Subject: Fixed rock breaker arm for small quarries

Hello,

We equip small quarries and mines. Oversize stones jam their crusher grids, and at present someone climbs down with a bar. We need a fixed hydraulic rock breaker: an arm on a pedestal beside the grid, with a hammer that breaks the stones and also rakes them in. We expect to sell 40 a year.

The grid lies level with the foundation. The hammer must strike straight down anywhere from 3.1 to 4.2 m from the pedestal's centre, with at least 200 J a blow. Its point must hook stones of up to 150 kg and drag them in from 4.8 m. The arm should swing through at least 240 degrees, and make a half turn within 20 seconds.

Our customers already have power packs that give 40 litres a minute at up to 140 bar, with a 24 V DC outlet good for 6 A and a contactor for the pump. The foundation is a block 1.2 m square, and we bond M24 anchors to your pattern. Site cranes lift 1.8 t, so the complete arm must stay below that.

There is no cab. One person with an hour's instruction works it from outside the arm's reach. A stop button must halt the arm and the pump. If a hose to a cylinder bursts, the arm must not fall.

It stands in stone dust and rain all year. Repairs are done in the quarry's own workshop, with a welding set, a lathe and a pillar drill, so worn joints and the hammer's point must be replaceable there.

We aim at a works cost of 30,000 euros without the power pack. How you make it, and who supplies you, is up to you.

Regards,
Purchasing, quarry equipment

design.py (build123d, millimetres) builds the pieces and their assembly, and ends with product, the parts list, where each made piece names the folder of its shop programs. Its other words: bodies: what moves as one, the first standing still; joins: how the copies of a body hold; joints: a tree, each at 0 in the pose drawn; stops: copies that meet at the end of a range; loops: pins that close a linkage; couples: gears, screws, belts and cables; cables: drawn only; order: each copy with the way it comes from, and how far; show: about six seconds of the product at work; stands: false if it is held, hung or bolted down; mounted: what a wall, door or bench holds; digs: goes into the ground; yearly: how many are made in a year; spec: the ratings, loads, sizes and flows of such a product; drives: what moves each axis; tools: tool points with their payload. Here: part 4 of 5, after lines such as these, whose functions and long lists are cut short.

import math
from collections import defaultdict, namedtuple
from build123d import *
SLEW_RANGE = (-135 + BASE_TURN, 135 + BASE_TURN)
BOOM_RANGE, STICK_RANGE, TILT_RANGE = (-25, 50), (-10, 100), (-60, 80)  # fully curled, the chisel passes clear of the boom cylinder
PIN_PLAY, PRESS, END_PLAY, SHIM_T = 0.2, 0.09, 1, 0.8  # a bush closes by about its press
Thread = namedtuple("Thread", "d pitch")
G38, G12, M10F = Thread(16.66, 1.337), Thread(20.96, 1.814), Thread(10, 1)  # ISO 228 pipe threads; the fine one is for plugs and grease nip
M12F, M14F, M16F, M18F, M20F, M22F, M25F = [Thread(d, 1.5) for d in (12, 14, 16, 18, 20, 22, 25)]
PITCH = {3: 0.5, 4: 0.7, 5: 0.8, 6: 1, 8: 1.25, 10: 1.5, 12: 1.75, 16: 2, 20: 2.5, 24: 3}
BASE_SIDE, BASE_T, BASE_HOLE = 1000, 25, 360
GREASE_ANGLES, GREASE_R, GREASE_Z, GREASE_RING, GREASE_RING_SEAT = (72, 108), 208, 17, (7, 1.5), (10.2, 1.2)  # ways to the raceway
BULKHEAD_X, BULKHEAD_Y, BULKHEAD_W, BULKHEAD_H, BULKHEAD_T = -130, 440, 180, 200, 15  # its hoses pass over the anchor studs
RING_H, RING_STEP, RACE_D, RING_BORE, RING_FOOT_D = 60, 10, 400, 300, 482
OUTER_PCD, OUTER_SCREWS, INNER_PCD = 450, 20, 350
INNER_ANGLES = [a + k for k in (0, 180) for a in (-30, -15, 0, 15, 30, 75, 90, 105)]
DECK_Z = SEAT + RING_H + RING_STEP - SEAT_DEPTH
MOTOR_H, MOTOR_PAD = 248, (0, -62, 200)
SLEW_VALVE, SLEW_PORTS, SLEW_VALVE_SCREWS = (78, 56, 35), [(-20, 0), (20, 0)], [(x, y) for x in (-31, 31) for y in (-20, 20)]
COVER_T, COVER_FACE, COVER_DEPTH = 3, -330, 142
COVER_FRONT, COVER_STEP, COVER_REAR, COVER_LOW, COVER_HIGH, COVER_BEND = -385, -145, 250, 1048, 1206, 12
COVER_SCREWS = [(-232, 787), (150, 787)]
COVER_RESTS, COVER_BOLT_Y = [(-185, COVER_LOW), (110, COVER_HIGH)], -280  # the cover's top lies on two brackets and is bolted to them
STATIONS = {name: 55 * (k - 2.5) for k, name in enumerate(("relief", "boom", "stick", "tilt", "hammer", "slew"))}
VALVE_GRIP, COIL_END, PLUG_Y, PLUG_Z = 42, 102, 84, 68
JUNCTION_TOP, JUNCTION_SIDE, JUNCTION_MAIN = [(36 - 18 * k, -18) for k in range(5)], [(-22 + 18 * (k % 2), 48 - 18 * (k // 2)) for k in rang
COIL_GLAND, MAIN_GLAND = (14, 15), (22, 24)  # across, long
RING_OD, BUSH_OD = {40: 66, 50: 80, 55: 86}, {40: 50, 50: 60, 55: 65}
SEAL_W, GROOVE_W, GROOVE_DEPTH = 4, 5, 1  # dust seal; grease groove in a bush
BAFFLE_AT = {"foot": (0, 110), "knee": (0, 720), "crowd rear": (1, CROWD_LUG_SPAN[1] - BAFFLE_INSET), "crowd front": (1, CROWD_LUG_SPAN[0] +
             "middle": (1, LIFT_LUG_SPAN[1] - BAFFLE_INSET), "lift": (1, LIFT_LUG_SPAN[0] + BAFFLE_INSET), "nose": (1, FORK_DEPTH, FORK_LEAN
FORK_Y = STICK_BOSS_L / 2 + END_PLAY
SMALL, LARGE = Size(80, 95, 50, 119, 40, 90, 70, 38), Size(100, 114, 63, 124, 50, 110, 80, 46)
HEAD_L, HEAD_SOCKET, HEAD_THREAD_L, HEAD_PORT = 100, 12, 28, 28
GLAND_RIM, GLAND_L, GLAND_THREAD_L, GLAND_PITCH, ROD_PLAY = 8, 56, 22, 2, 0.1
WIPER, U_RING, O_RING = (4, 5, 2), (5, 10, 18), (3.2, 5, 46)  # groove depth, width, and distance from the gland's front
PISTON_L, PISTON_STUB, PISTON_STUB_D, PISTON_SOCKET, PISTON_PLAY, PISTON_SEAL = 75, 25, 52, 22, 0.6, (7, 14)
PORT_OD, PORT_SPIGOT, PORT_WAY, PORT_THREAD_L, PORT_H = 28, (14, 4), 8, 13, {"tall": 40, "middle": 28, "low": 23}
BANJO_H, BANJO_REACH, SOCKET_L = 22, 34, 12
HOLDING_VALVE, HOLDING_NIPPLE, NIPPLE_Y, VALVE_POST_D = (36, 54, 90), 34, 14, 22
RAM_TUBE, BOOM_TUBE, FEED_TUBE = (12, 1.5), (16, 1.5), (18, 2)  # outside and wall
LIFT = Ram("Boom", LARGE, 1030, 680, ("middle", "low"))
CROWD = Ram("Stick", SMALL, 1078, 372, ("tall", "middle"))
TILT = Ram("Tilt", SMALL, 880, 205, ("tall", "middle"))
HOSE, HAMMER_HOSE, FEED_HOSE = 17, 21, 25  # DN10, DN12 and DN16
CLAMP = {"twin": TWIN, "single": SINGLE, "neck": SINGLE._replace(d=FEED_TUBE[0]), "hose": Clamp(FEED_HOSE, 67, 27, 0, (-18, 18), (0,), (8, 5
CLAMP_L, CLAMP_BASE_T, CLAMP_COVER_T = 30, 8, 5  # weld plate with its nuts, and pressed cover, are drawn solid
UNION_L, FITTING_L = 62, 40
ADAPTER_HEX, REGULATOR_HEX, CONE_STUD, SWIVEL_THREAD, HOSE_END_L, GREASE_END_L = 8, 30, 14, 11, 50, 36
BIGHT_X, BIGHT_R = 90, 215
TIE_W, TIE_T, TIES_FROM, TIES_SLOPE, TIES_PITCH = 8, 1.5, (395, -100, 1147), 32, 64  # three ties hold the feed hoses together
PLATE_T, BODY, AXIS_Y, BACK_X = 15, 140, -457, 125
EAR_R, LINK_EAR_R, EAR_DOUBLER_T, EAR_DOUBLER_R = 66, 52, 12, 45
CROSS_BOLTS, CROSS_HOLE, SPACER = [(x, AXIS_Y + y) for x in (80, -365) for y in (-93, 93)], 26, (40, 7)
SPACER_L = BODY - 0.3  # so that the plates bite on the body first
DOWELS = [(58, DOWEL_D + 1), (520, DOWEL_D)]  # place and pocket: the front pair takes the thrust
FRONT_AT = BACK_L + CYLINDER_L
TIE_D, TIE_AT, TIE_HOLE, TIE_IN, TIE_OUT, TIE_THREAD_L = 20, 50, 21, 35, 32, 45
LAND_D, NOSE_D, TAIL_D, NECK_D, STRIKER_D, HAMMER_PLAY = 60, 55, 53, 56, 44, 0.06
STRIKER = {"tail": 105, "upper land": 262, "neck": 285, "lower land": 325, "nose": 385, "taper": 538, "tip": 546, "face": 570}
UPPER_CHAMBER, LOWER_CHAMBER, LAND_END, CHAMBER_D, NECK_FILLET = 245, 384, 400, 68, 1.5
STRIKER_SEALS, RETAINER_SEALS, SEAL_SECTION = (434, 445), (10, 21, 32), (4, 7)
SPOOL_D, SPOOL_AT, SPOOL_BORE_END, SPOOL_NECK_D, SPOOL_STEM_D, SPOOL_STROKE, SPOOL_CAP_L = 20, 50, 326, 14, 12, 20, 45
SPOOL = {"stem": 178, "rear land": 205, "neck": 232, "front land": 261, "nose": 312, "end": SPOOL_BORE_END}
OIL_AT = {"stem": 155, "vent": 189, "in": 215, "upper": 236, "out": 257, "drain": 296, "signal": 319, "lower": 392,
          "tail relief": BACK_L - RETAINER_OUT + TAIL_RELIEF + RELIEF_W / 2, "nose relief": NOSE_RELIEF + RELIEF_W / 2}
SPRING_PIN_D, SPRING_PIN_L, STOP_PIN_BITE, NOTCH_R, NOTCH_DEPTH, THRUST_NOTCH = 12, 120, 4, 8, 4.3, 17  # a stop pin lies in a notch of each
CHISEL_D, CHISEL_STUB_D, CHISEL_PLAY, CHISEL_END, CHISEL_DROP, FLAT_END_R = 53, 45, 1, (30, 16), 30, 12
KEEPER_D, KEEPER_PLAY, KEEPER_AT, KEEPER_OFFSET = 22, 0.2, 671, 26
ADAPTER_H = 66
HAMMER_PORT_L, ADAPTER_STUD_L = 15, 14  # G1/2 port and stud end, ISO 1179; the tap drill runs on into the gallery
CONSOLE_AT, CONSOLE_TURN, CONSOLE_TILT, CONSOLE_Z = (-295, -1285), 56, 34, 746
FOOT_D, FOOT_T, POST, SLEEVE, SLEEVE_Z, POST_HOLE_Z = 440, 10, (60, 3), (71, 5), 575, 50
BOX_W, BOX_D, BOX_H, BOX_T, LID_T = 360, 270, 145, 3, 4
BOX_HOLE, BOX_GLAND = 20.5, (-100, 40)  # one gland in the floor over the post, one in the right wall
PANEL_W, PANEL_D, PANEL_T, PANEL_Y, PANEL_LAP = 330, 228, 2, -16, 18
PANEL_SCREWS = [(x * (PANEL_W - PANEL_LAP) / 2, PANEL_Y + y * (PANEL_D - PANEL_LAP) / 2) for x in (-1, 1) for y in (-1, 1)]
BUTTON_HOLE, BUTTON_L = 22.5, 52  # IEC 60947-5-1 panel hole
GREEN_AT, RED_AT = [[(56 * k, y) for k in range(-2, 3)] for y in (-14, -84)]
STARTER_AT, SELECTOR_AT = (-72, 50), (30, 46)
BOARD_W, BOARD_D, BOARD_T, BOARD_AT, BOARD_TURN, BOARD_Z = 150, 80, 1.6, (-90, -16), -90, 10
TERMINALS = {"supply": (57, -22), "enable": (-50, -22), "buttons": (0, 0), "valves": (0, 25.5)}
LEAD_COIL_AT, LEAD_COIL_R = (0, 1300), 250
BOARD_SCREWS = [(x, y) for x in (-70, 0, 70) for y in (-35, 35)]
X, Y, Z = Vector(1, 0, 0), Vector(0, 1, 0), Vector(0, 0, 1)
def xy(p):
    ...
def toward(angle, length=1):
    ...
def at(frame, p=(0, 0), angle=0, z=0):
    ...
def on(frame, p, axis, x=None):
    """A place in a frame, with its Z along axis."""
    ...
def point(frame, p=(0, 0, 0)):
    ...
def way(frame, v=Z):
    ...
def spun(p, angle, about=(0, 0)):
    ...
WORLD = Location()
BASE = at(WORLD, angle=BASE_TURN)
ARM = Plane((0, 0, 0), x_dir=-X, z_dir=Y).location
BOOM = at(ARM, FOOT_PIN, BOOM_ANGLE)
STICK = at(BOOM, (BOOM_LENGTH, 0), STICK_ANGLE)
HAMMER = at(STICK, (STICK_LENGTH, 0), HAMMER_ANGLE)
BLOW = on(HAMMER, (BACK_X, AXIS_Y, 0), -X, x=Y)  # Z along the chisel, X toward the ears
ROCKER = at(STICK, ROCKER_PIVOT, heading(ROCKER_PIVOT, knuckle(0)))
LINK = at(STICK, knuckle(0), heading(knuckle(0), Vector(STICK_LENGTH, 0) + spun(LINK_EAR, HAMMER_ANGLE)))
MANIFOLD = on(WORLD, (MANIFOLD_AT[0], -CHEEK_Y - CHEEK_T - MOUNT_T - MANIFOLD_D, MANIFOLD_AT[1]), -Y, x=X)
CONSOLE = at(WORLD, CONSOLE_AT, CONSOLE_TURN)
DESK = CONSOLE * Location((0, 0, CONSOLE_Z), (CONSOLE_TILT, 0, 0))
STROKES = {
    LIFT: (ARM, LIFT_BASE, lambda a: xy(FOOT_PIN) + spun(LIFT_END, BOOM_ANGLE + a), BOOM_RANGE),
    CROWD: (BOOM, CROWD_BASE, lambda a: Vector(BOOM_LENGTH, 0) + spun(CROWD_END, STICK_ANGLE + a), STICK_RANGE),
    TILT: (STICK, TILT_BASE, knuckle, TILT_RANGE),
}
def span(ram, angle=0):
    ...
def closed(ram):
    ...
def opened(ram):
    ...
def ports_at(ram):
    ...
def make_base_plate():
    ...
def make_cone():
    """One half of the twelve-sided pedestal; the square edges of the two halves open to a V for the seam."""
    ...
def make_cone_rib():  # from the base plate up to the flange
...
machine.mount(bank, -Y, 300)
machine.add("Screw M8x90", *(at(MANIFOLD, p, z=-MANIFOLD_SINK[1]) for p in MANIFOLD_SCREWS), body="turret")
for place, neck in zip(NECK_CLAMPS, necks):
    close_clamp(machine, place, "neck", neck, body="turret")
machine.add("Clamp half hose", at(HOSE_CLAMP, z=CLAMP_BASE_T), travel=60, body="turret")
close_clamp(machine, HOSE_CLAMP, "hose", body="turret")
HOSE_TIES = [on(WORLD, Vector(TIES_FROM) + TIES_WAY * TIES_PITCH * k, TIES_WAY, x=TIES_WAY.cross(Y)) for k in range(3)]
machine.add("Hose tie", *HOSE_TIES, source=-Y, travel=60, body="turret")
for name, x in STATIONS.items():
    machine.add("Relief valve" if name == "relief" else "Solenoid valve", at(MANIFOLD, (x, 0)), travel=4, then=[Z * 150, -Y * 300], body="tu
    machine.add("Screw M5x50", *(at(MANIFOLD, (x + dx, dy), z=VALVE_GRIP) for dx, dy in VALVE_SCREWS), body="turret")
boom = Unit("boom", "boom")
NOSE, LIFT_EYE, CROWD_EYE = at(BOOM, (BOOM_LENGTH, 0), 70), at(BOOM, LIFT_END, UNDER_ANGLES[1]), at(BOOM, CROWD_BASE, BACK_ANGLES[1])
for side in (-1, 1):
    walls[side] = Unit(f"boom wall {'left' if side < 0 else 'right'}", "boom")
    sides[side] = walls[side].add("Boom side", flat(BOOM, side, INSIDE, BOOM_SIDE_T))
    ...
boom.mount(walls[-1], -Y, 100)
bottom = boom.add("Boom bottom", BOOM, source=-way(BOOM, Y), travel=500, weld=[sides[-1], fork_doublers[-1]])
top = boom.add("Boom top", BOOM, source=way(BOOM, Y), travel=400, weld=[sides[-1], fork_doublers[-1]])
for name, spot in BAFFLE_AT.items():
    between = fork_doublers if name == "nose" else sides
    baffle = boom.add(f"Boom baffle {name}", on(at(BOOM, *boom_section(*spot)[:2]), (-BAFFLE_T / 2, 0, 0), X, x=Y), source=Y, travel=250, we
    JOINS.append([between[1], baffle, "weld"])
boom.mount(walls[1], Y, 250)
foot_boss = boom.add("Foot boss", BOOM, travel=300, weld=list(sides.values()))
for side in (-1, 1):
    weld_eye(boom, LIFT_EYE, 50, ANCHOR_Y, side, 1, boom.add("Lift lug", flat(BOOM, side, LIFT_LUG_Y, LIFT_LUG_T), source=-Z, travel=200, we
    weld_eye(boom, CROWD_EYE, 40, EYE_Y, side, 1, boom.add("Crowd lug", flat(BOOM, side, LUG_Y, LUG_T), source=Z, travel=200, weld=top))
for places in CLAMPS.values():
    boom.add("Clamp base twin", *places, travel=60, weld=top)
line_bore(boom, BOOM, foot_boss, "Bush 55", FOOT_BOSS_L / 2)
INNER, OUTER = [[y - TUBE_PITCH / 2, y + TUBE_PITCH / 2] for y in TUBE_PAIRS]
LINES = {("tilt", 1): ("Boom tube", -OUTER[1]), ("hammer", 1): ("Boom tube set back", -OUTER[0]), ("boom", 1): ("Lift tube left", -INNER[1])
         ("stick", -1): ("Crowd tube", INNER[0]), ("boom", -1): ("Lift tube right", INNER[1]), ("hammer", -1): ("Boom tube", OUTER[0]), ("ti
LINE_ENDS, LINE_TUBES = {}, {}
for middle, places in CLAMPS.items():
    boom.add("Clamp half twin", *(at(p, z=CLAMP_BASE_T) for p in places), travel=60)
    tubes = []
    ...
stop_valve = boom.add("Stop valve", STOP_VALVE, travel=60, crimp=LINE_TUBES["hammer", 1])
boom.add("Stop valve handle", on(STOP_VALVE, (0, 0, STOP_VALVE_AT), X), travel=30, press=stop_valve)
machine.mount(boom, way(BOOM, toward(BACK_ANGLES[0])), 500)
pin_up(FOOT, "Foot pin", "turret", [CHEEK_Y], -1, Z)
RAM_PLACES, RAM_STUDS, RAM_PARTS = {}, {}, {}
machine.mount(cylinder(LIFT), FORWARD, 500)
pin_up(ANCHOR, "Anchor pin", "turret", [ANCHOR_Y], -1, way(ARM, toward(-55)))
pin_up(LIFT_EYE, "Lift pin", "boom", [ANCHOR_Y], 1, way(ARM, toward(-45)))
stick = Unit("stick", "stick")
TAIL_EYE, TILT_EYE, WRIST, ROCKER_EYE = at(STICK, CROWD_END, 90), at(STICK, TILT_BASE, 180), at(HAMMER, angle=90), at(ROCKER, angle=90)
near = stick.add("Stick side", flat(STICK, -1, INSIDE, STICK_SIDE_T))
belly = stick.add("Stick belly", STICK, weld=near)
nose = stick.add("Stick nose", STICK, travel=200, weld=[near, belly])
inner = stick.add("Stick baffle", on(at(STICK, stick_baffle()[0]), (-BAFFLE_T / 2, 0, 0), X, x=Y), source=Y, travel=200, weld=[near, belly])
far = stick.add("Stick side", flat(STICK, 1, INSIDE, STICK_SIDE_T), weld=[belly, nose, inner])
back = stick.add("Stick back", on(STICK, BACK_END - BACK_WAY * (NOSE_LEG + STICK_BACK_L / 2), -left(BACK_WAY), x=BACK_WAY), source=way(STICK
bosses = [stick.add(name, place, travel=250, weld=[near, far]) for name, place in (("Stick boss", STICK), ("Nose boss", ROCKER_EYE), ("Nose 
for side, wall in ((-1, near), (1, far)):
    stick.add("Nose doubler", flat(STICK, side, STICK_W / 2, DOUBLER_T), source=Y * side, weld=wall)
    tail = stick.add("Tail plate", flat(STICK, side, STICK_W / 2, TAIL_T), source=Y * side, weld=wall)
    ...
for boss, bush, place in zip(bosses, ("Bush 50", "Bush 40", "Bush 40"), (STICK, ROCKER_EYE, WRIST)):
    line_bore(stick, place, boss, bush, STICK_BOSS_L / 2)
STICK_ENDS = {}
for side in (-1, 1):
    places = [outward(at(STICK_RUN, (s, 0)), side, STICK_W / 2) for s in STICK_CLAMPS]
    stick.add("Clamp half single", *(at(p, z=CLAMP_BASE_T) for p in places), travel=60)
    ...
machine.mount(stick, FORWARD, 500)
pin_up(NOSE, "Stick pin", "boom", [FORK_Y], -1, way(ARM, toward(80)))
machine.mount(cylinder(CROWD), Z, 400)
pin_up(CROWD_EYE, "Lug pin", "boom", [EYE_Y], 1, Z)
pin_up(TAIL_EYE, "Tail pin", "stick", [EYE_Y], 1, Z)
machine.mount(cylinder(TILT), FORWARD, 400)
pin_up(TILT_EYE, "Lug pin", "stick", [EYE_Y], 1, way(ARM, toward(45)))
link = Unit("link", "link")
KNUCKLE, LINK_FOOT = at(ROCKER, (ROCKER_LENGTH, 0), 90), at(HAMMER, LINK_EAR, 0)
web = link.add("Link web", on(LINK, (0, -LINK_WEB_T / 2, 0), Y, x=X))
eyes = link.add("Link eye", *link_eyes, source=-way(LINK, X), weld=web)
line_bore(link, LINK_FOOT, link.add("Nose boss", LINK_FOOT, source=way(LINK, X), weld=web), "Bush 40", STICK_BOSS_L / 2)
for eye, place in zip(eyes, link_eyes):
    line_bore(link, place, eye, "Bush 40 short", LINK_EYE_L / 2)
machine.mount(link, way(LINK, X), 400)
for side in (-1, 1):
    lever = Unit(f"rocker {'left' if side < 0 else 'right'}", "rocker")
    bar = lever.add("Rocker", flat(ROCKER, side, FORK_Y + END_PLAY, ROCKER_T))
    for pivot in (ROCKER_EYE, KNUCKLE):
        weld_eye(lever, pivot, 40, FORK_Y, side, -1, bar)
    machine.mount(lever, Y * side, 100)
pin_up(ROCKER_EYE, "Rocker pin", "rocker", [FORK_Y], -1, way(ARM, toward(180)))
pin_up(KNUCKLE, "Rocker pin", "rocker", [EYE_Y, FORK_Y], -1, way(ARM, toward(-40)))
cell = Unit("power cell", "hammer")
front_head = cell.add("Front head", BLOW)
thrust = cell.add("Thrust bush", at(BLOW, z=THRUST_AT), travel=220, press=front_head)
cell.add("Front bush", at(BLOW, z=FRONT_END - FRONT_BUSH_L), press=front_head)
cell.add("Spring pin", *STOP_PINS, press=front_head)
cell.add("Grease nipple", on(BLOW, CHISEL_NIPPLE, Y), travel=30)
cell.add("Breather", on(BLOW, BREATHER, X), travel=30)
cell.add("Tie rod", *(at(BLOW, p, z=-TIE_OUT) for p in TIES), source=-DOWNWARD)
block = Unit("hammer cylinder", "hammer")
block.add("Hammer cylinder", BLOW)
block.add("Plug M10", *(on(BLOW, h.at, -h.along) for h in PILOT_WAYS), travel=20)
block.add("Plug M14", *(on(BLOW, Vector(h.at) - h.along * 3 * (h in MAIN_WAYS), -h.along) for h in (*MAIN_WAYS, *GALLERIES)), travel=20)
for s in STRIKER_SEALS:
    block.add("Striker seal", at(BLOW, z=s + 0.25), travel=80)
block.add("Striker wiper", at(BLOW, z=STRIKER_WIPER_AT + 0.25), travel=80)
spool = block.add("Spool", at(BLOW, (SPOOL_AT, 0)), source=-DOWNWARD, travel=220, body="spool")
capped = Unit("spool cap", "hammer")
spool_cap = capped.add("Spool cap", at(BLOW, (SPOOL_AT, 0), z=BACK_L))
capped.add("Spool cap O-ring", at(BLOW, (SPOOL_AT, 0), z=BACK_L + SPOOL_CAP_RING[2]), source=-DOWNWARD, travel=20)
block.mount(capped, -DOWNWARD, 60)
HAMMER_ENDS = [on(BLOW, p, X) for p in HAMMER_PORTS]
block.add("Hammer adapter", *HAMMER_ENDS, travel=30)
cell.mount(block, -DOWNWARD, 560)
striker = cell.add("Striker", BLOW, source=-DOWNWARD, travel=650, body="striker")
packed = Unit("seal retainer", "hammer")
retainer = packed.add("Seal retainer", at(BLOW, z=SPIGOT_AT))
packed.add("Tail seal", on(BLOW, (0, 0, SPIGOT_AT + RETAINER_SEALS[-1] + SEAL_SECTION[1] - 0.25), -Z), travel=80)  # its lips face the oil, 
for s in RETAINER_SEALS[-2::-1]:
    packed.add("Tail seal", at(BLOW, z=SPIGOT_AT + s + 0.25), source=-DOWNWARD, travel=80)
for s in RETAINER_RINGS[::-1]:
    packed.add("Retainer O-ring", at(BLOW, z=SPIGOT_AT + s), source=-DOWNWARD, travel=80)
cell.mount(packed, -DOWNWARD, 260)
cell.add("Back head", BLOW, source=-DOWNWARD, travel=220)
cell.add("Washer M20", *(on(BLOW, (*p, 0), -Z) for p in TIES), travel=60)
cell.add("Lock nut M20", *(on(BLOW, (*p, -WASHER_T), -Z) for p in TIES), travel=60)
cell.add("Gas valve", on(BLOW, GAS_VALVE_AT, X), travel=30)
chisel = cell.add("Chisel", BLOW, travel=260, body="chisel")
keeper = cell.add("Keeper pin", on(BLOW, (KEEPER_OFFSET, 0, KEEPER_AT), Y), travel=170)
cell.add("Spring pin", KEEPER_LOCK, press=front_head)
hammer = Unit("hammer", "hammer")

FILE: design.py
for side, name in ((1, "Right plate"), (-1, "Left plate")):
    half = Unit(name.lower(), "hammer")
    wall = half.add(name, at(HAMMER, z=side * BODY / 2))
    half.add("Thrust dowel", *(outward(at(HAMMER, (BACK_X - s, AXIS_Y)), side, BODY / 2) for s, _ in DOWELS), travel=60, weld=wall)
    doubler = half.add("Ear doubler", flat(HAMMER, side, FORK_Y + END_PLAY + PLATE_T, EAR_DOUBLER_T), source=Y * side, weld=wall)
    for pivot in (WRIST, LINK_FOOT):
        half.add("Ear collar" if side > 0 else "Ear ring", outward(pivot, side, FORK_Y), weld=doubler)
    hammer.mount(half, Y * side, 100)
    if side > 0:
        hammer.mount(cell, -Y, 200)
        hammer.add("Plate spacer", *(at(HAMMER, p, z=-SPACER_L / 2) for p in CROSS_BOLTS), source=-Y, travel=200)
hammer.add("Bolt M24x200", *(outward(at(HAMMER, p), -1, BODY / 2 + PLATE_T) for p in CROSS_BOLTS), travel=240)
hammer.add("Lock nut M24", *(outward(at(HAMMER, p), 1, BODY / 2 + PLATE_T) for p in CROSS_BOLTS), travel=60)
machine.mount(hammer, way(ARM, toward(180)), 600)
pin_up(WRIST, "Hammer pin", "hammer", [FORK_Y], 1, way(ARM, toward(150)))
pin_up(LINK_FOOT, "Hammer pin", "hammer", [FORK_Y], 1, way(ARM, toward(20)))

# ---- cover
hood = Unit("cover", "turret")
COVER = on(WORLD, (0, TRAY_FRONT, 0), -Y, x=X)
hood.add("Cover rim", at(COVER, z=-COVER_DEPTH / 2), weld=hood.add("Cover face", COVER), source=Y)
machine.mount(hood, -Y, 300)
machine.add("Screw M6x10", *(at(COVER, p, z=COVER_T) for p in COVER_SCREWS), travel=40, body="turret")
machine.add("Bolt M8x12", *(at(WORLD, (x, COVER_BOLT_Y), z=z) for x, z in COVER_RESTS), travel=40, body="turret")

# ---- console
stand = Unit("console", "base")
console_foot = stand.add("Console foot", CONSOLE)
POST_PLACE = at(WORLD, CONSOLE_AT, -35, FOOT_T)
stand.add("Console post", POST_PLACE, weld=console_foot)
GROMMET = on(POST_PLACE, POST_HOLE.at, -X)
stand.add("Grommet", GROMMET, travel=30)
desk = Unit("console box", "base")
box = desk.add("Console box", DESK)
desk.add("Console sleeve", at(CONSOLE, z=SLEEVE_Z), source=-Z, weld=box)
desk.add("Console lid", at(DESK, z=BOX_WALL_H), weld=box)
BOARD = at(DESK, BOARD_AT, BOARD_TURN, BOARD_Z)
desk.add("Standoff", *(at(BOARD, p, z=-BOARD_Z) for p in BOARD_SCREWS), source=-way(DESK), travel=30, press=box)
desk.add("Relay board", BOARD, travel=200)
desk.add("Screw M3x6", *(at(BOARD, p, z=BOARD_T) for p in BOARD_SCREWS), travel=200)
GLAND = on(DESK, (BOX_W / 2, *BOX_GLAND), X)
desk.add("Cable gland", GLAND, travel=40)
desk.add("Gland nut", on(GLAND, (0, 0, -BOX_T), -Z), travel=30, then=[way(DESK, (-60, 40, 200))])
desk.add("Cable gland", at(DESK, z=BOX_T), travel=200)
desk.add("Gland nut", on(DESK, (0, 0, 0), -Z), travel=13, then=[Z * -250])
stand.mount(desk, Z, 250)
stand.add("Set screw M6x6", *(on(at(CONSOLE, z=SLEEVE_Z), (0, POST[0] / 2 + 6, h.at[2]), Y) for h in SLEEVE_HOLES), travel=20)
panel = Unit("panel", "base")
PANEL = at(DESK, z=BOX_H + PANEL_T)
panel.add("Panel", at(DESK, z=BOX_H))
for colour, spots in (("Green", GREEN_AT), ("Red", RED_AT)):
    for p in spots:
        panel.add(f"{colour} button body", at(PANEL, p), travel=80)
        panel.along_with(f"{colour} button", at(PANEL, p))
panel.add("Starter", at(PANEL, STARTER_AT), travel=80)
for name, x in (("Start key", -14), ("Stop key", 14)):
    panel.along_with(name, at(PANEL, (STARTER_AT[0] + x, STARTER_AT[1]), z=12))
panel.add("Selector", at(PANEL, SELECTOR_AT), travel=80)
OPERATORS = [*GREEN_AT, *RED_AT, STARTER_AT, SELECTOR_AT]
panel.add("Button nut", *(on(PANEL, (*p, -PANEL_T), -Z) for p in OPERATORS), travel=80)
stand.mount(panel, way(DESK), 100)
stand.add("Screw M4x6", *(at(PANEL, p) for p in PANEL_SCREWS), travel=30)
machine.mount(stand, Z, 100)
SUPPLY_PLUG = on(WORLD, (750, -704, 11), -X)
machine.add("Supply plug", SUPPLY_PLUG, source=Z)
ORDER += machine.steps


# ================================================================ hoses and cables
def route(d, start, *through, end, finish="black rubber"):
    """From one fitting to another, each (body, place, length), through points (body, x, y, z)."""
    first, last = [(body, point(place, Z * length), way(place) * side) for (body, place, length), side in ((start, 1), (end, -1))]
    spots = [first[1], *(Vector(p[1:]) for p in through), last[1]]
    ways = [((b - a).normalized() + (c - b).normalized()).normalized() for a, b, c in zip(spots, spots[1:], spots[2:])]
    marks = [first, *zip((p[0] for p in through), spots[1:], ways), last]
    return {"d": d, "finish": finish, "through": [[body, listed(p), listed(v)] for body, p, v in marks]}


def via(body, *points, frame=WORLD):
    return [(body, *point(frame, p)) for p in points]


FERRULE = UNION_L - SOCKET_L
CABLES = []

# Manifold to the tubes on the boom: the left ones loop close, the others wide
for k, ((name, side), stud) in enumerate(WORK_ENDS.items()):
    x, y, _ = point(stud)
    level = 1085 + (STATIONS["slew"] - STATIONS[name]) * 0.34
    out = via("turret", (x + 80, y, level), *[(COVER_REAR + 10, y, level - 12)] * (x < 100))
    if name == "slew":
        port = MOTOR_ENDS[side < 0]
        loop = via("turret", (345 + 15 * side, y - 35, 1050), (point(port).X + 65, -285, 960), (point(port).X + 18, -245, 880))
        CABLES.append(route(HOSE, ("turret", stud, HOSE_END_L), *out, *loop, end=("turret", port, HOSE_END_L)))
        continue
    across = LINES[name, side][1]
    if across < -20:
        loop = via("turret", (365 - across / 8, y + 20, level + 5), (410 - across / 4, across - 45, 1275)) + via("boom", (350 - across / 4, across - 10, 1430))
        loop = via("turret", (400, y, level - 25), (495, -140, 1200), (505, -95, 1370)) + via("boom", (425, across, 1490)) if name == "hammer" else loop
    else:
        loop = via("turret", (380, y, level - 70), (480, y + 40, 960 + k * 6), (545, across - 110, 1060), (530 + across / 3, across - 40, 1275)) + via("boom", (475 + across / 4, across - 10, 1440), (360, across, 1510))
    CABLES.append(route(HAMMER_HOSE if name == "hammer" else HOSE, ("turret", stud, HOSE_END_L), *out, *loop, end=("boom", LINE_ENDS[name, side][0], STOP_VALVE_L if name == "hammer" else FERRULE)))


def slack(fitting, z):
    """One free turn behind the pedestal, wider than the hoses' least bend and above the anchor studs, which the slew draws on"""
    _, y, level = point(fitting)
    return via("base", *(Vector(BIGHT_X, y + BIGHT_R) + toward(-90 - a, BIGHT_R) + Z * (level + (z - level) * (1 - a / 360)) for a in range(45, 361, 45)))


# Pressure and return through their clamp over the cover, the hammer's return and the slew motor's drain, down to the bulkhead
for k, (neck, union) in enumerate(zip(FEED_ENDS, SUPPLY_UNIONS)):
    clamped = via("turret", *((x, CLAMP["hose"].tubes[k], CLAMP["hose"].rise) for x in (-CLAMP_L, 0, CLAMP_L)), frame=HOSE_CLAMP)
    tied = via("turret", *((FEED_HOSE * (k - 0.5), 0, TIES_PITCH * s) for s in (-0.5, 0, 1, 2, 2.5)), frame=HOSE_TIES[0])
    over = via("turret", (-250, -165, 1135 + 38 * k), (-85, -166, 1212 + 36 * k)) + clamped + via("turret", (270 + 8 * k, -135, 1205 + 30 * k)) + tied
    down = via("base", (610 + 25 * k, -50, 900), (670 + 28 * k, 60, 610), (665 + 30 * k, 170 + 20 * k, 375 - 20 * k), (570 + 45 * k, 290 + 30 * k, 190 - 40 * k), (370, 380 + 55 * k, 105))
    CABLES.append(route(FEED_HOSE, ("turret", neck, FERRULE), *over, *down, *slack(union, 275), end=("base", union, 64)))
CABLES.append(route(FEED_HOSE, ("boom", LINE_ENDS["hammer", -1][0], FERRULE), *via("boom", (370, OUTER[0], 1535), (510, 65, 1440)), *via("turret", (565, 30, 1270), (570, 10, 1050)),
                    *via("base", (610, 20, 860), (628, 90, 605), (600, 220, 360), (510, 390, 160), (350, 490, 115)), *slack(SUPPLY_UNIONS[2], 275), end=("base", SUPPLY_UNIONS[2], 64)))
CABLES.append(route(HOSE, ("turret", MOTOR_DRAIN, HOSE_END_L), *via("turret", (340, 0, 1060), (460, -10, 1035)), *via("base", (610, 20, 830), (690, 120, 560), (680, 250, 290), (560, 380, 135), (380, 440, 130)),
                    *slack(SUPPLY_UNIONS[3], 300), end=("base", SUPPLY_UNIONS[3], 64)))
for k, (start, end) in enumerate(zip(GREASE_STARTS, GREASE_ENDS[::-1])):
    tip = point(end, Z * 90)
    CABLES.append(route(10, ("base", start, 30), *via("base", (100, 385, 160 + 35 * k), (380, 395, 120 + 10 * k), (455 + 15 * k, 380, 185), (385, 350, 275 + 20 * k), (240, 345, 335 + 30 * k),
                                                      (tip.X + 50, tip.Y + 55, 470), (tip.X + 8, tip.Y + 12, tip.Z - 12)), end=("base", end, GREASE_END_L)))

# Along the arm
STUD = SOCKET_L
CABLES += [
    route(HOSE, ("boom", LINE_ENDS["boom", 1][1], FERRULE), *via("boom", (-735, -140, 1985), (-900, -140, 1945), (-990, -130, 1840)),
          *via("boom barrel", (-930, -100, 1700), (-760, -60, 1630), (-660, -30, 1530)), end=("boom barrel", RAM_STUDS[LIFT][0], STUD)),
    route(HOSE, ("boom", LINE_ENDS["boom", -1][1], FERRULE), *via("boom", (-690, 140, 1900), (-790, 140, 1805), (-915, 95, 1765)),
          *via("boom barrel", (-850, 20, 1745), (-725, 15, 1640), (-695, 14, 1510)), end=("boom barrel", RAM_STUDS[LIFT][1], STUD)),
    route(HOSE, ("boom", LINE_ENDS["stick", 1][1], FERRULE), *via("boom", (-660, -18, 2415), (-805, -18, 2585)),
          *via("stick barrel", (-1035, -16, 2690), (-1245, -14, 2650)), end=("stick barrel", RAM_STUDS[CROWD][0], STUD)),
    route(HOSE, ("boom", LINE_ENDS["stick", -1][1], FERRULE), *via("boom", (-660, 18, 2430), (-795, 18, 2610)),
          *via("stick barrel", (-990, 16, 2705), (-1240, 14, 2675)), end=("stick barrel", RAM_STUDS[CROWD][1], STUD)),
    route(HOSE, ("boom", LINE_ENDS["tilt", 1][1], FERRULE), *via("boom", (-1905, -128, 2305), (-1990, -142, 2185), (-2085, -142, 2010), (-2195, -142, 1865)),
          *via("stick", (-2340, -140, 1785), (-2515, -138, 1815), (-2660, -128, 1890)), end=("tilt barrel", RAM_STUDS[TILT][0], FERRULE)),
    route(HOSE, ("boom", LINE_ENDS["tilt", -1][1], FERRULE), *via("boom", (-1870, 135, 2290), (-1860, 142, 2100), (-1910, 142, 1930), (-2030, 142, 1790), (-2215, 142, 1745)),
          *via("stick", (-2435, 138, 1800), (-2660, 128, 1885)), end=("tilt barrel", RAM_STUDS[TILT][1], FERRULE)),
    route(HAMMER_HOSE, ("boom", LINE_ENDS["hammer", 1][1], FERRULE), *via("boom", (-1930, -120, 2355), (-1955, -168, 2180), (-1995, -170, 1960), (-2120, -170, 1835), (-2245, -170, 1905)),
          *via("stick", (-2370, -160, 2035), (-2500, -140, 2105), (-2595, -112, 2095)), end=("stick", STICK_ENDS[-1][0], FERRULE)),
    route(HAMMER_HOSE, ("boom", LINE_ENDS["hammer", -1][1], FERRULE), *via("boom", (-1890, 120, 2335), (-1885, 168, 2100), (-1955, 170, 1900), (-2090, 170, 1835), (-2230, 170, 1885)),
          *via("stick", (-2370, 160, 2015), (-2490, 140, 2100), (-2595, 112, 2095)), end=("stick", STICK_ENDS[1][0], FERRULE)),
    route(HAMMER_HOSE, ("stick", STICK_ENDS[-1][1], FERRULE), *via("stick", (-2405, -108, 1125), (-2320, -115, 1020), (-2160, -118, 925), (-1985, -100, 830)),
          *via("hammer", (-1900, -70, 705), (-1990, -40, 575), (-2170, -24, 465)), end=("hammer", min(HAMMER_ENDS, key=lambda p: point(p).Y), ADAPTER_H)),
    route(HAMMER_HOSE, ("stick", STICK_ENDS[1][1], FERRULE), *via("stick", (-2395, 108, 1130), (-2285, 110, 1025), (-2150, 105, 890), (-2020, 90, 760)),
          *via("hammer", (-1965, 65, 645), (-2035, 40, 550), (-2185, 24, 460)), end=("hammer", max(HAMMER_ENDS, key=lambda p: point(p).Y), ADAPTER_H)),
]

# Each coil to the junction box, and the control cable on to the bulkhead's socket
for k, name in enumerate(list(STATIONS)[1:]):
    for side in (1, -1):
        plug = on(MANIFOLD, (STATIONS[name], side * PLUG_Y, PLUG_Z), Y * side)
        x, y, z = point(plug)
        inlet = JUNCTION_PLACE * JUNCTION_GLANDS[k + len(JUNCTION_TOP) * (side < 0)][0].location
        tip = point(inlet, Z * COIL_GLAND[1])
        if side > 0:
            level = z + 26 + 6.5 * k
            run = [(x - 14, y, level - 9), (x - 48, y + 2, level), (tip.X + 70, y + 12, level), (tip.X + 18, tip.Y, level - 22), (tip.X, tip.Y, z - 60)]
        else:
            run = [(x - 14, y + 2, tip.Z + 8), (x - 52, (y + tip.Y) / 2, tip.Z + 1), (x - 100, tip.Y, tip.Z)]
        CABLES.append(route(6, ("turret", plug, 0), *via("turret", *run), end=("turret", inlet, COIL_GLAND[1]), finish="grey rubber"))
CABLES.append(route(14, ("turret", JUNCTION_PLACE * JUNCTION_GLANDS[-1][0].location, MAIN_GLAND[1]),
                    *via("turret", (60, -241, 741), (240, -241, 747), (340, -235, 810), (440, -170, 960), (540, -70, 960)),
                    *via("base", (640, 10, 790), (700, 130, 530), (690, 270, 270), (570, 420, 130), (380, 500, 140)), *slack(CONTROL_SOCKET, 300), end=("base", CONTROL_SOCKET, 64)))

# Console: the supply lead, the lead to the arm, and each switch's wires down to the board's terminals
PLATE_EDGE = BASE_SIDE / 2 + 14
LEAD_ROUND_PLATE = [(715, 250, 7), (565, 470, 7), (440, PLATE_EDGE + 5, 7), (200, PLATE_EDGE, 7)]
# The lead is 12 m long, so that the console is worked from beyond the chisel's reach; what isn't paid out lies coiled behind the pedestal
LEAD_COIL = [xy(LEAD_COIL_AT) + toward(a, LEAD_COIL_R) + Z * (7 + a / 28) for a in range(0, 4 * 360 + 181, 45)]
CABLES += [
    route(12, ("base", at(BOARD, TERMINALS["supply"], z=BOARD_T), 0), *via("base", (-76, -80, 66), (30, -96, 58), frame=DESK), *via("base", (0, 0, -60), (0, 0, -14), (0, 0, 5), (0, 0, 26), frame=GLAND),
          *via("base", (-68, -1140, 695), (-54, -1112, 605), (-2, -1030, 342), (93, -930, 184), (260, -800, 66), (470, -722, 9), (600, -706, 7)), end=("base", SUPPLY_PLUG, 56), finish="white plastic"),
    route(12, ("base", at(BOARD, TERMINALS["valves"], z=BOARD_T), 0), *via("base", (-59, -14, 54), (-32, -8, 76), (-5, -1, 56), (0, 0, 30), (0, 0, 8), (0, 0, -10), frame=DESK),
          *via("base", (0, 15, 700), (0, 0, 600), (0, 0, 200), frame=CONSOLE),
          *via("base", (10, 0, 90), (-27, 0, 41), (-45, 0, 38), frame=POST_PLACE),
          *via("base", (-378, -1290, 24), (-314, -1385, 17), (-168, -1398, 17), (-60, -1335, 9), (128, -1198, 7), (453, -969, 7), (640, -740, 20), (790, -440, 7)),
          *via("base", *LEAD_ROUND_PLATE, frame=BASE), *via("base", (270, 620, 7), *LEAD_COIL, (-300, 900, 30), (-380, 640, 90), (-300, 515, 170)),
          end=("base", on(CONTROL_SOCKET, (0, 0, -BULKHEAD_T - 20), -Z), 0), finish="white plastic"),
]
for k, p in enumerate(OPERATORS):
    x, y = (5.08 * (k - 5), TERMINALS["buttons"][1]) if k < 10 else (TERMINALS["enable"][0] + 10 * (k - 10.5), TERMINALS["enable"][1])
    midway = (xy(p) + xy(BOARD_AT) + spun((x, y), BOARD_TURN)) / 2 + Z * 60
    CABLES.append(route(4, ("base", on(PANEL, (*p, 0), -Z), BUTTON_L), *via("base", midway, frame=DESK),
                        end=("base", at(BOARD, (x, y), z=BOARD_T), 0), finish="blue plastic"))

# ================================================================ pieces
GREEN, YELLOW, BLACK, ZINC = "#3d992f paint", "#dba224 paint", "#25252b paint", "zinc steel"
S355, S235, CRMO, CASE = "structural steel S355", "mild steel S235", "alloy steel 42CrMo4", "case-hardening steel 16MnCr5"  # 42CrMo4 comes quenched and tempered
PIECES = {}


def made(material, finish, *names, **more):
    PIECES.update({name: {"folder": name.lower().replace(" ", "_"), "material": material, "finish": finish, **more} for name in names})


def bought(name, sold_as, finish=None, grams=None, material=None, *threads):
    PIECES[name] = {key: value for key, value in (("bought", sold_as), ("finish", finish), ("grams", grams), ("material", material), ("threads", list(threads))) if value}


def thread(size, start, end, male=True):
    size = size if isinstance(size, Thread) else Thread(size, PITCH[size])
    start, end = [listed(Z * p if isinstance(p, (int, float)) else p) for p in (start, end)]
    return {"male": male, "d": size.d, "pitch": size.pitch, "from": start, "to": end}


made(S235, "#33343c paint", "Base plate", "Bulkhead", "Console foot")
made(S355, BLACK, "Cone", "Cone rib", "Flange", "Slew stop", "Deck")
made(S235, BLACK, "Pinion guard", "Tray saddle", "Console post", "Console sleeve", "Console box", "Console lid", "Plate spacer")
made(S235, GREEN, "Tray", "Cover face", "Cover rim", "Cover bracket")
made(S355, GREEN, "Cheek", "Valve cheek", "Turret web", "Anchor boss", "Anchor lug", "Tail boss", "Tail lug", *(f"{kind} {d}" for kind in ("Ring", "Collar") for d in RING_OD), *BOSSES, "Boom side", "Boom top", "Boom bottom",
     *(f"Boom baffle {name}" for name in BAFFLE_AT), "Boom strap", "Foot doubler", "Fork doubler", "Nose doubler", "Lift lug", "Crowd lug", "Stick side", "Stick belly", "Stick nose", "Stick back", "Stick baffle", "Tail plate", "Tilt lug",
     "Rocker", "Link web", *(f"{ram.name} barrel" for ram in STROKES), *(f"{name} {kind}" for name in ("Cap", "Eye", "Head") for kind in ("small", "large")), *(f"Port {name}" for name in PORT_H),
     *(f"Valve post {ram.ports[0]}" for ram in STROKES))
made(S355, YELLOW, "Left plate", "Right plate", "Ear doubler", "Thrust dowel")
made(S355, YELLOW, "Ear ring", folder="ring_40")
made(S355, YELLOW, "Ear collar", folder="collar_40")
made(CRMO, GREEN, *PINS)
made(CRMO, "blackened steel", "Hammer pin", "Back head", "Front head", "Tie rod", "Keeper pin", "Seal retainer", "Spool cap")
made(CRMO, "#c9c2bd steel", "Chisel")
made(CASE, "blackened steel", "Hammer cylinder")
made(CASE, "steel", "Pinion", "Striker", "Spool", "Thrust bush", "Front bush")
made("phosphor bronze", "bronze", *BUSHES)
made("steel C45", "chrome", *(f"{ram.name} rod" for ram in STROKES))
made("steel C45", "blackened steel", "Manifold")
made(S235, "steel", *(f"{ram.name} stop tube" for ram in STROKES))
made(S235, ZINC, "Pinion washer")
made(S355, ZINC, *RUNS)
made(S355, "#b39a55 zinc steel", "Stick tube", "Tilt elbow tube", *(name for name in RUNS if name.endswith(("base tube", "head tube"))))
made(S355, "#b9bdb9 paint", "Boom tube", "Boom tube set back")
made("stainless steel 304", "#d9dae6 steel", "Panel")
made("FR4", "green", "Relay board")
for kind, size in (("small", SMALL), ("large", LARGE)):
    made("ductile iron", "iron", f"Piston {kind}")
    made("ductile iron", GREEN, f"Gland {kind}", threads=[thread(gland_thread(size), -GLAND_THREAD_L, -5)])
    PIECES[f"Head {kind}"]["threads"] = [thread(gland_thread(size), HEAD_L, HEAD_L - HEAD_THREAD_L, False)]
    bought(f"Wiper {kind}", f"rod wiper ISO 6195 A {size.rod} x {size.rod + 2 * WIPER[0]}", "black rubber", 6, "TPU")
    bought(f"Rod seal {kind}", f"rod U-ring seal {size.rod} x {size.rod + 2 * U_RING[0]}", "blue rubber", 12, "TPU")
    bought(f"Gland O-ring {kind}", f"O-ring seal {size.bore - 5} x 4 NBR 90", "black rubber", 5, "rubber NBR")
    bought(f"Piston seal {kind}", f"double-acting piston seal {size.bore} x {size.bore - 2 * PISTON_SEAL[0]} x {PISTON_SEAL[1]}", "black rubber", 30, "rubber NBR")
    bought(f"Guide ring {kind}", f"piston guide strip 1.5 x 9.7, bronze-filled, cut for bore {size.bore}", "#6b4f35 plastic", 12, "PTFE")
    PIECES[f"Guide ring {kind}"]["flexible"] = True
    bought(f"Piston O-ring {kind}", f"O-ring seal {size.rod - 1} x 3 NBR 90", "black rubber", 1.5, "rubber NBR")

PIECES["Tie rod"]["threads"] = [thread(TIE_D, 0, TIE_THREAD_L), thread(TIE_D, TIE_L, TIE_L - TIE_THREAD_L)]
PIECES["Front head"]["threads"] = [thread(TIE_D, (*p, FRONT_AT), (*p, FRONT_AT + TIE_IN + 3), False) for p in TIES]

SCREWS = [(16, 60), (16, 50), (12, 40), (12, 25), (20, 70), (8, 90), (8, 50), (8, 45), (8, 40), (6, 35), (5, 50), (5, 10)]
for d, length in SCREWS:
    bought(f"Screw M{d}x{length}", f"ISO4762 M{d}x{length}")
for length in LOCK_BOLT.values():
    bought(f"Cross bolt {length}", f"ISO4017 M10x{length}", ZINC)
for name, sold_as in {"Bolt M12x30": "ISO4017 M12x30", "Bolt M8x12": "ISO4017 M8x12", "Lock nut M10": "ISO7040 M10", "Washer M20": "ISO7089 M20", "Screw M6x10": "ISO7045 M6x10", "Screw M4x6": "ISO7045 M4x6",
                      "Screw M3x6": "ISO7045 M3x6", "Set screw M6x6": "ISO4026 M6x6", "Standoff": "STANDOFF M3x10"}.items():
    bought(name, sold_as, ZINC)
bought("Bolt M24x200", "ISO4017 M24x200", "blackened steel")
for d, grams in ((20, 68), (24, 120)):
    bought(f"Lock nut M{d}", f"all-steel lock nut ISO 7042 M{d} class 10", "blackened steel", grams, "steel", thread(d, 0, NUT_H[d], False))
bought("Spring pin", f"slotted spring pin ISO 8752 {SPRING_PIN_D} x {SPRING_PIN_L}", "blackened steel", 68, "spring steel")
for d in RING_OD:
    bought(f"Dust seal {d}", f"pin dust seal {d} x {BUSH_OD[d]} x {SEAL_W}", "black rubber", 8, "TPU")
    bought(f"Shim {d}", f"shim washer {d} x {RING_OD[d] - 4} x {SHIM_T}", "steel", None, "spring steel")
SLEWING_RING = "four-point ball slewing ring bearing 400, outside gear module 6 x 84, sealed"
SLEW_DRIVE = "hydraulic slew gear motor: orbital motor 315 cc, spring-applied brake, 2:1 planetary reducer, splined shaft"
bought("Slewing ring outer", SLEWING_RING, "blackened steel", 31000, "steel")
bought("Slewing ring inner", SLEWING_RING, "blackened steel", 26000, "steel",
       *(thread(16, toward(a, INNER_PCD / 2) + Z * (RING_H + RING_STEP), toward(a, INNER_PCD / 2) + Z * (RING_H + RING_STEP - 32), False) for a in INNER_ANGLES))
bought("Slew motor", SLEW_DRIVE, BLACK, 23000, "cast iron", thread(G38, MOTOR_H, MOTOR_H - 14, False),
       *(thread(8, point(PAD, p), point(PAD, (*p, -14)), False) for p in SLEW_VALVE_SCREWS))
bought("Slew valve", "motor-mounted double over-centre valve with crossover reliefs at 160 bar and brake shuttle, G3/8", "blackened steel", 1200, "steel",
       *(thread(G38, (*p, SLEW_VALVE[2]), (*p, SLEW_VALVE[2] - 14), False) for p in SLEW_PORTS))
bought("Slew motor shaft", SLEW_DRIVE, "steel", 2000, "steel", thread(12, 1, 30, False))
bought("Solenoid valve", "4/3 solenoid valve ISO 4401-03, P shut and A, B to T at rest, with throttles, 60 L/min 315 bar, coils 24 V DC 30 W", "#3a4a66 paint", 2000, "cast iron")
bought("Relief valve", "pressure relief valve ISO 4401-03, set to 160 bar", "#3a4a66 paint", 1300, "cast iron")
bought("Holding valve", "double over-centre valve, in line, 12L, 250 bar", "blackened steel", 1200, "steel")
bought("Stop valve", "stop valve DN13 315 bar with union and hose ferrule", "blackened steel", 900, "steel")
bought("Stop valve handle", "hand wheel 52, bore 10", "#23407a plastic", 30, "PA6")
bought("Junction box", "terminal box IP65 with 12 terminals and cable glands", "grey plastic", 300, "PC")
bought("Manifold mount", "thick washer DIN 7349 8.4 x 21 x 4", ZINC, 9, "steel")
bought("Grease nipple", "grease nipple DIN 71412 M10x1", ZINC, 7, "steel", thread(M10F, 0, -6))
bought("Button nipple", "button-head grease nipple DIN 3404 M16x1.5", ZINC, 22, "steel", thread(M16F, 0, -7))
bought("Grease hose end", "grease hose end M10x1", ZINC, 25, "steel", thread(M10F, 0, -8))
for name, sold_as, grams, stud, cone, hexagon_l in (("Port adapter", "straight adapter ISO 8434-1 12L G3/8", 45, G38, M18F, ADAPTER_HEX), ("Grease adapter", "straight adapter ISO 8434-1 6L M10x1", 15, M10F, M12F, ADAPTER_HEX),
                                                    ("Flow regulator", "pressure-compensated flow regulator 7.5 L/min, free return, 12L G3/8", 110, G38, M18F, REGULATOR_HEX)):
    bought(name, sold_as, ZINC, grams, "steel", thread(stud, 0, -round(0.7 * stud.d)), thread(cone, hexagon_l + CONE_STUD, hexagon_l))
bought("Hose end", "hose end with swivel nut DKOL 12L, crimped", ZINC, 80, "steel", thread(M18F, 0, SWIVEL_THREAD, False))
bought("Grease swivel end", "hose end with swivel nut DKOL 6L, crimped", ZINC, 25, "steel", thread(M12F, 0, SWIVEL_THREAD, False))
bought("Hose tie", "cable tie 8 x 200", "white plastic", 3, "PA6")
bought("Hammer adapter", "hose end G1/2 male, crimped", "#b39a55 zinc steel", 160, "steel", thread(G12, 0, -ADAPTER_STUD_L))
bought("Bulkhead union", "bulkhead union G1/2 with crimped hose end", ZINC, 300, "steel", thread(G12, 0, -BULKHEAD_T - 20))
bought("Feed stud", "cutting-ring stud fitting 18L G1/2", ZINC, 130, "steel", thread(G12, 0, -13))
for d, _ in (RAM_TUBE, BOOM_TUBE, FEED_TUBE):
    bought(f"Union {d}", f"cutting-ring union {d} with crimped hose end", ZINC, 8 * d, "steel")
bought("Banjo", "banjo fitting 12L G3/8 with cutting ring", "#b39a55 zinc steel", 90, "steel")
bought("Banjo bolt", "banjo bolt G3/8", "#b39a55 zinc steel", 60, "steel", thread(G38, -BANJO_H + 2, -BANJO_H - 11))
bought("Plug G38", "socket screw plug DIN 906 G3/8", ZINC, 14, "steel", thread(G38, 0, -10))
bought("Plug M10", "socket screw plug DIN 906 M10x1", ZINC, 4, "steel", thread(M10F, 0, -8))
bought("Plug M14", "socket screw plug DIN 906 M14x1.5", ZINC, 9, "steel", thread(M14F, 0, -10))
bought("Gas valve", "nitrogen charging valve G3/8, set to 10 bar", "blackened steel", 60, "steel", thread(G38, 0, -11))
bought("Breather", "air check valve with sintered filter G3/8", "blackened steel", 45, "steel", thread(G38, 0, -11))
bought("Striker wiper", f"rod wiper ISO 6195 A {NOSE_D} x {NOSE_D + 2 * WIPER[0]}", "black rubber", 6, "TPU")
bought("Grease O-ring", "ORING {}x{}".format(*GREASE_RING), "black rubber")
bought("Striker seal", f"hammer U-ring seal {NOSE_D} x {NOSE_D + 2 * SEAL_SECTION[0]}", "blue rubber", 6, "TPU")
bought("Tail seal", f"gas and step seal {TAIL_D} x {TAIL_D + 2 * SEAL_SECTION[0]}", "black rubber", 6, "TPU")
bought("Spool cap O-ring", "O-ring seal 18.5 x 2 NBR 90", "black rubber", 0.3, "rubber NBR")
bought("Retainer O-ring", "O-ring seal 67 x 3 NBR 90", "black rubber", 2, "rubber NBR")
for kind, clamp in CLAMP.items():
    bought(f"Clamp half {kind}", f"tube clamp half DIN 3015, {len(clamp.tubes)} x {clamp.d}", "#3d8a35 plastic", 15, "PP")
    if kind != "neck":
        bought(f"Clamp base {kind}", f"weld plate DIN 3015, {clamp.width} long", GREEN, 75, S235, *(thread(clamp.screw[0], (0, y, CLAMP_BASE_T), (0, y, 0), False) for y in clamp.bolts))
    if len(clamp.tubes) > 1:
        bought(f"Clamp cover {kind}", f"cover plate DIN 3015, {clamp.width - 1} long", GREEN, 30, S235)
bought("Control socket", "bulkhead connector 12-pole 24 V 10 A, keyed, M25", "grey plastic", 120, "PA6", thread(M25F, 0, -BULKHEAD_T - 20))
bought("Supply plug", "cable plug 4-pole 24 V 10 A, keyed", "white plastic", 40, "PA6")
bought("Cable gland", "cable gland M20", "black plastic", 12, "PA6", thread(M20F, 0, -12))
bought("Gland nut", "gland lock nut M20", "black plastic", 3, "PA6", thread(M20F, 0, 6, False))
bought("Grommet", "grommet 12 x 18", "black rubber", 2, "rubber EPDM")
bought("Button nut", "panel nut M22x1.5", "black plastic", 3, "PA6", thread(M22F, 0, 6, False))
for colour, finish in (("Green", "#2a9c94 plastic"), ("Red", "#d8405c plastic")):
    bought(f"{colour} button body", f"push button 22 mm {colour.lower()}, 1 NO 1 NC, 24 V 10 A", "black plastic", 35, "PA6", thread(M22F, 0, -18))
    bought(f"{colour} button", PIECES[f"{colour} button body"]["bought"], finish, 4, "PC")
bought("Starter", "start and latching stop switch 22 mm, 1 NO 1 NC, 24 V 10 A", "white plastic", 70, "PA6", thread(M22F, 0, -18))
bought("Start key", PIECES["Starter"]["bought"], "#4a7a3a plastic", 4, "PC")
bought("Stop key", PIECES["Starter"]["bought"], "#c0281e plastic", 4, "PC")
bought("Selector", "on-off selector switch 22 mm, 24 V 10 A", "black plastic", 40, "PA6", thread(M22F, 0, -18))


# ================================================================ joints and drives
def hinge(name, on_body, moves, place, limits=None, **more):
    return {"name": name, "type": "hinge", "on": on_body, "moves": moves, "at": listed(point(place)), "axis": listed(way(place)), **({"range": list(limits)} if limits else {}), **more}


def slide(name, on_body, moves, place, limits, **more):
    return {**hinge(name, on_body, moves, place, [round(v, 2) for v in limits], **more), "type": "slide"}


JOINTS = [
    hinge("slew", "base", "turret", at(WORLD, z=DECK_Z), SLEW_RANGE), hinge("pinion", "turret", "pinion", PINION),
    hinge("boom", "turret", "boom", BOOM, BOOM_RANGE), hinge("stick", "boom", "stick", STICK, STICK_RANGE), hinge("tilt", "stick", "hammer", HAMMER, TILT_RANGE),
    hinge("rocker", "stick", "rocker", ROCKER), hinge("link", "rocker", "link", LINK),
    # With the chisel down, the striker runs on by 27 into its oil cushion
    slide("blow", "hammer", "striker", at(BLOW, z=STRIKER["neck"]), (RETAINER_END - STRIKER["upper land"], 0)),
    # Oil throws the spool to and fro in time with the striker, and the rock pushes the chisel home
    slide("spool", "hammer", "spool", at(BLOW, (SPOOL_AT, 0), z=SPOOL["front land"]), (-SPOOL_STROKE, 0), holds_by="load"),
    slide("chisel", "hammer", "chisel", at(BLOW, z=KEEPER_AT), (0, CHISEL_DROP), holds_by="load"),
]
LOOPS = [{"between": ["link", "hammer"], "at": listed(point(LINK_FOOT)), "axis": listed(Y)}]
for ram, carrier, base, driven, end in ((LIFT, "turret", ANCHOR, "boom", LIFT_EYE), (CROWD, "boom", CROWD_EYE, "stick", TAIL_EYE), (TILT, "stick", TILT_EYE, "rocker", KNUCKLE)):
    name = ram.name.lower()
    JOINTS += [hinge(f"{name} cylinder pivot", carrier, f"{name} barrel", base),
               slide(f"{name} cylinder", f"{name} barrel", f"{name} rod", at(RAM_PLACES[ram], z=ram.front), (closed(ram) - span(ram), opened(ram) - span(ram)))]
    LOOPS.append({"between": [f"{name} rod", driven], "at": listed(point(end)), "axis": listed(Y)})

WORKING_BAR, RELIEF_BAR, FLOW = 140, 160, 30  # L/min to one cylinder


def ram_drive(ram):
    """Torque and speed when it pushes at its longest lever arm, less the seals' friction; the holding valve is the brake."""
    # It pulls with 0.6 of that, and the lever shortens toward the ends of the range
    low, high = STROKES[ram][3]
    lever = max(abs(span(ram, a + 1) - span(ram, a)) for a in range(low, high)) * 180 / math.pi
    area = math.pi * ram.size.bore**2 / 4
    rated, peak = [round(bar / 10 * area * lever * 0.95 / 1000, -2) for bar in (WORKING_BAR, RELIEF_BAR)]
    return {"joint": ram.name.lower(), "by": [RAM_PARTS[ram]["barrel"], RAM_PARTS[ram]["piston"]], "rated": rated, "peak": peak,
            "speed": round(math.degrees(FLOW * 1e6 / 60 / area / lever)), "brake": True}


def flow(place, start, end, bore):
    return {"of": "hydraulic oil", "bar": RELIEF_BAR, "in": listed(point(place, start)), "out": listed(point(place, end)), "bore": bore}


FLOWS = [flow(BLOW, Vector(HAMMER_PORTS[0]) + X * (ADAPTER_H - 4), (CHAMBER_D / 2 - 3, 0, OIL_AT["lower"]), 6)]
for ram in STROKES:
    size, (rear, front) = ram.size, ports_at(ram)
    level = size.od / 2 + PORT_H[ram.ports[0]] + BANJO_H / 2
    FLOWS += [flow(RAM_PLACES[ram], (level, 0, ram.valve + side * (HOLDING_VALVE[2] / 2 + 5)), (size.bore / 2 - 4, 0, z), 6) for side, z in ((-1, rear), (1, front))]


def copies(name, part):
    return [place * part for place in PLACES[name]]


if __name__ == "__main__":
    assembly = Compound(children=[
        *copies("Base plate", make_base_plate()),  # Base plate
        *copies("Cone", make_cone()),  # Cone
        *copies("Cone rib", make_cone_rib()),  # Cone rib
        *copies("Flange", make_flange()),  # Flange
        *copies("Slew stop", make_slew_stop()),  # Slew stop
        *copies("Bulkhead", make_bulkhead()),  # Bulkhead
        *copies("Slewing ring outer", make_outer_ring()),  # Slewing ring outer
        *copies("Slewing ring inner", make_inner_ring()),  # Slewing ring inner
        *copies("Slew motor", make_slew_motor()),  # Slew motor
        *copies("Slew motor shaft", make_slew_shaft()),  # Slew motor shaft
        *copies("Slew valve", make_slew_valve()),  # Slew valve
        *copies("Pinion", make_pinion()),  # Pinion
        *copies("Pinion washer", make_pinion_washer()),  # Pinion washer
        *copies("Pinion guard", make_pinion_guard()),  # Pinion guard
        *copies("Deck", make_deck()),  # Deck
        *copies("Cheek", make_cheek()),  # Cheek
        *copies("Valve cheek", make_valve_cheek()),  # Valve cheek
        *copies("Turret web", make_turret_web()),  # Turret web
        *copies("Anchor boss", make_anchor_boss()),  # Anchor boss
        *copies("Anchor lug", make_anchor_lug()),  # Anchor lug
        *copies("Tray", make_tray()),  # Tray
        *copies("Tray saddle", make_tray_saddle()),  # Tray saddle
        *copies("Cover face", make_cover_face()),  # Cover face
        *copies("Cover rim", make_cover_rim()),  # Cover rim
        *copies("Cover bracket", make_cover_bracket()),  # Cover bracket
        *copies("Manifold", make_manifold()),  # Manifold
        *copies("Solenoid valve", make_solenoid_valve()),  # Solenoid valve
        *copies("Relief valve", make_relief_valve()),  # Relief valve
        *copies("Junction box", make_junction_box()),  # Junction box
        *copies("Boom side", make_boom_side()),  # Boom side
        *copies("Boom top", make_boom_top()),  # Boom top
        *copies("Boom bottom", make_boom_bottom()),  # Boom bottom
        *copies("Fork doubler", make_fork_doubler()),  # Fork doubler
        *copies("Foot doubler", make_foot_doubler()),  # Foot doubler
        *copies("Lift lug", make_lift_lug()),  # Lift lug
        *copies("Crowd lug", make_crowd_lug()),  # Crowd lug
        *copies("Boom baffle foot", make_baffle("foot")),  # Boom baffle foot
        *copies("Boom baffle knee", make_baffle("knee")),  # Boom baffle knee
        *copies("Boom baffle crowd rear", make_baffle("crowd rear")),  # Boom baffle crowd rear
        *copies("Boom baffle crowd front", make_baffle("crowd front")),  # Boom baffle crowd front
        *copies("Boom baffle middle", make_baffle("middle")),  # Boom baffle middle
        *copies("Boom baffle lift", make_baffle("lift")),  # Boom baffle lift
        *copies("Boom baffle nose", make_baffle("nose")),  # Boom baffle nose
        *copies("Stick side", make_stick_side()),  # Stick side
        *copies("Stick belly", make_stick_belly()),  # Stick belly
        *copies("Stick nose", make_stick_nose()),  # Stick nose
        *copies("Stick back", make_stick_back()),  # Stick back
        *copies("Stick baffle", make_stick_baffle()),  # Stick baffle
        *copies("Tail plate", make_tail_plate()),  # Tail plate
        *copies("Tail lug", make_tail_lug()),  # Tail lug
        *copies("Tail boss", make_tail_boss()),  # Tail boss
        *copies("Tilt lug", make_tilt_lug()),  # Tilt lug
        *copies("Rocker", make_rocker()),  # Rocker
        *copies("Link web", make_link_web()),  # Link web
        *copies("Foot boss", make_boss("Foot boss")),  # Foot boss
        *copies("Stick boss", make_boss("Stick boss")),  # Stick boss
        *copies("Nose boss", make_boss("Nose boss")),  # Nose boss
        *copies("Link eye", make_boss("Link eye")),  # Link eye
        *copies("Ring 40", make_ring(40)),  # Ring 40
        *copies("Collar 40", make_collar(40)),  # Collar 40
        *copies("Ring 50", make_ring(50)),  # Ring 50
        *copies("Collar 50", make_collar(50)),  # Collar 50
        *copies("Ring 55", make_ring(55)),  # Ring 55
        *copies("Collar 55", make_collar(55)),  # Collar 55
        *copies("Ear ring", make_ring(40)),  # Ear ring
        *copies("Ear collar", make_collar(40)),  # Ear collar
        *copies("Foot pin", make_pin("Foot pin")),  # Foot pin
        *copies("Anchor pin", make_pin("Anchor pin")),  # Anchor pin
        *copies("Lift pin", make_pin("Lift pin")),  # Lift pin
        *copies("Stick pin", make_pin("Stick pin")),  # Stick pin
        *copies("Lug pin", make_pin("Lug pin")),  # Lug pin
        *copies("Tail pin", make_pin("Tail pin")),  # Tail pin
        *copies("Rocker pin", make_pin("Rocker pin")),  # Rocker pin
        *copies("Hammer pin", make_pin("Hammer pin")),  # Hammer pin
        *copies("Bush 40 short", make_bush("Bush 40 short")),  # Bush 40 short
        *copies("Bush 40", make_bush("Bush 40")),  # Bush 40
        *copies("Bush 50", make_bush("Bush 50")),  # Bush 50
        *copies("Bush 55", make_bush("Bush 55")),  # Bush 55
        *copies("Dust seal 40", make_dust_seal(40)),  # Dust seal 40
        *copies("Shim 40", make_shim(40)),  # Shim 40
        *copies("Dust seal 50", make_dust_seal(50)),  # Dust seal 50
        *copies("Shim 50", make_shim(50)),  # Shim 50
        *copies("Dust seal 55", make_dust_seal(55)),  # Dust seal 55
        *copies("Shim 55", make_shim(55)),  # Shim 55
        *copies("Boom barrel", make_barrel(LIFT)),  # Boom barrel
        *copies("Boom rod", make_rod(LIFT)),  # Boom rod

        *copies("Boom stop tube", make_stop_tube(LIFT)),  # Boom stop tube
        *copies("Stick barrel", make_barrel(CROWD)),  # Stick barrel
        *copies("Stick rod", make_rod(CROWD)),  # Stick rod
        *copies("Stick stop tube", make_stop_tube(CROWD)),  # Stick stop tube
        *copies("Tilt barrel", make_barrel(TILT)),  # Tilt barrel
        *copies("Tilt rod", make_rod(TILT)),  # Tilt rod
        *copies("Tilt stop tube", make_stop_tube(TILT)),  # Tilt stop tube
        *copies("Cap small", make_cap(SMALL)),  # Cap small
        *copies("Eye small", make_eye(SMALL)),  # Eye small
        *copies("Head small", make_head(SMALL)),  # Head small
        *copies("Gland small", make_gland(SMALL)),  # Gland small
        *copies("Piston small", make_piston(SMALL)),  # Piston small
        *copies("Wiper small", make_wiper(SMALL.rod, ROD_PLAY)),  # Wiper small
        *copies("Rod seal small", make_lip_seal(SMALL.rod, ROD_PLAY, *U_RING[:2])),  # Rod seal small
        *copies("Gland O-ring small", make_o_ring(SMALL.bore + 2, ROD_PLAY)),  # Gland O-ring small
        *copies("Piston seal small", make_piston_seal(SMALL)),  # Piston seal small
        *copies("Guide ring small", make_guide_ring(SMALL)),  # Guide ring small
        *copies("Piston O-ring small", make_piston_o_ring(SMALL)),  # Piston O-ring small
        *copies("Cap large", make_cap(LARGE)),  # Cap large
        *copies("Eye large", make_eye(LARGE)),  # Eye large
        *copies("Head large", make_head(LARGE)),  # Head large
        *copies("Gland large", make_gland(LARGE)),  # Gland large
        *copies("Piston large", make_piston(LARGE)),  # Piston large
        *copies("Wiper large", make_wiper(LARGE.rod, ROD_PLAY)),  # Wiper large
        *copies("Rod seal large", make_lip_seal(LARGE.rod, ROD_PLAY, *U_RING[:2])),  # Rod seal large
        *copies("Gland O-ring large", make_o_ring(LARGE.bore + 2, ROD_PLAY)),  # Gland O-ring large
        *copies("Piston seal large", make_piston_seal(LARGE)),  # Piston seal large
        *copies("Guide ring large", make_guide_ring(LARGE)),  # Guide ring large
        *copies("Piston O-ring large", make_piston_o_ring(LARGE)),  # Piston O-ring large
        *copies("Port tall", make_port("tall")),  # Port tall
        *copies("Port middle", make_port("middle")),  # Port middle
        *copies("Port low", make_port("low")),  # Port low
        *copies("Boom tube", make_tube("Boom tube")),  # Boom tube
        *copies("Boom tube set back", make_tube("Boom tube set back")),  # Boom tube set back
        *copies("Crowd tube", make_tube("Crowd tube")),  # Crowd tube
        *copies("Crowd tube set back", make_tube("Crowd tube set back")),  # Crowd tube set back
        *copies("Lift tube left", make_tube("Lift tube left")),  # Lift tube left
        *copies("Lift tube right", make_tube("Lift tube right")),  # Lift tube right
        *copies("Stick tube", make_tube("Stick tube")),  # Stick tube
        *copies("Tilt elbow tube", make_tube("Tilt elbow tube")),  # Tilt elbow tube
        *copies("Pressure neck", make_tube("Pressure neck")),  # Pressure neck
        *copies("Return neck", make_tube("Return neck")),  # Return neck
        *copies("Boom base tube", make_tube("Boom base tube")),  # Boom base tube
        *copies("Boom head tube", make_tube("Boom head tube")),  # Boom head tube
        *copies("Stick base tube", make_tube("Stick base tube")),  # Stick base tube
        *copies("Stick head tube", make_tube("Stick head tube")),  # Stick head tube
        *copies("Tilt base tube", make_tube("Tilt base tube")),  # Tilt base tube
        *copies("Tilt head tube", make_tube("Tilt head tube")),  # Tilt head tube
        *copies("Left plate", make_left_plate()),  # Left plate
        *copies("Right plate", make_right_plate()),  # Right plate
        *copies("Ear doubler", make_ear_doubler()),  # Ear doubler
        *copies("Thrust dowel", make_thrust_dowel()),  # Thrust dowel
        *copies("Plate spacer", make_plate_spacer()),  # Plate spacer
        *copies("Back head", make_back_head()),  # Back head
        *copies("Hammer cylinder", make_hammer_cylinder()),  # Hammer cylinder
        *copies("Front head", make_front_head()),  # Front head
        *copies("Striker", make_striker()),  # Striker
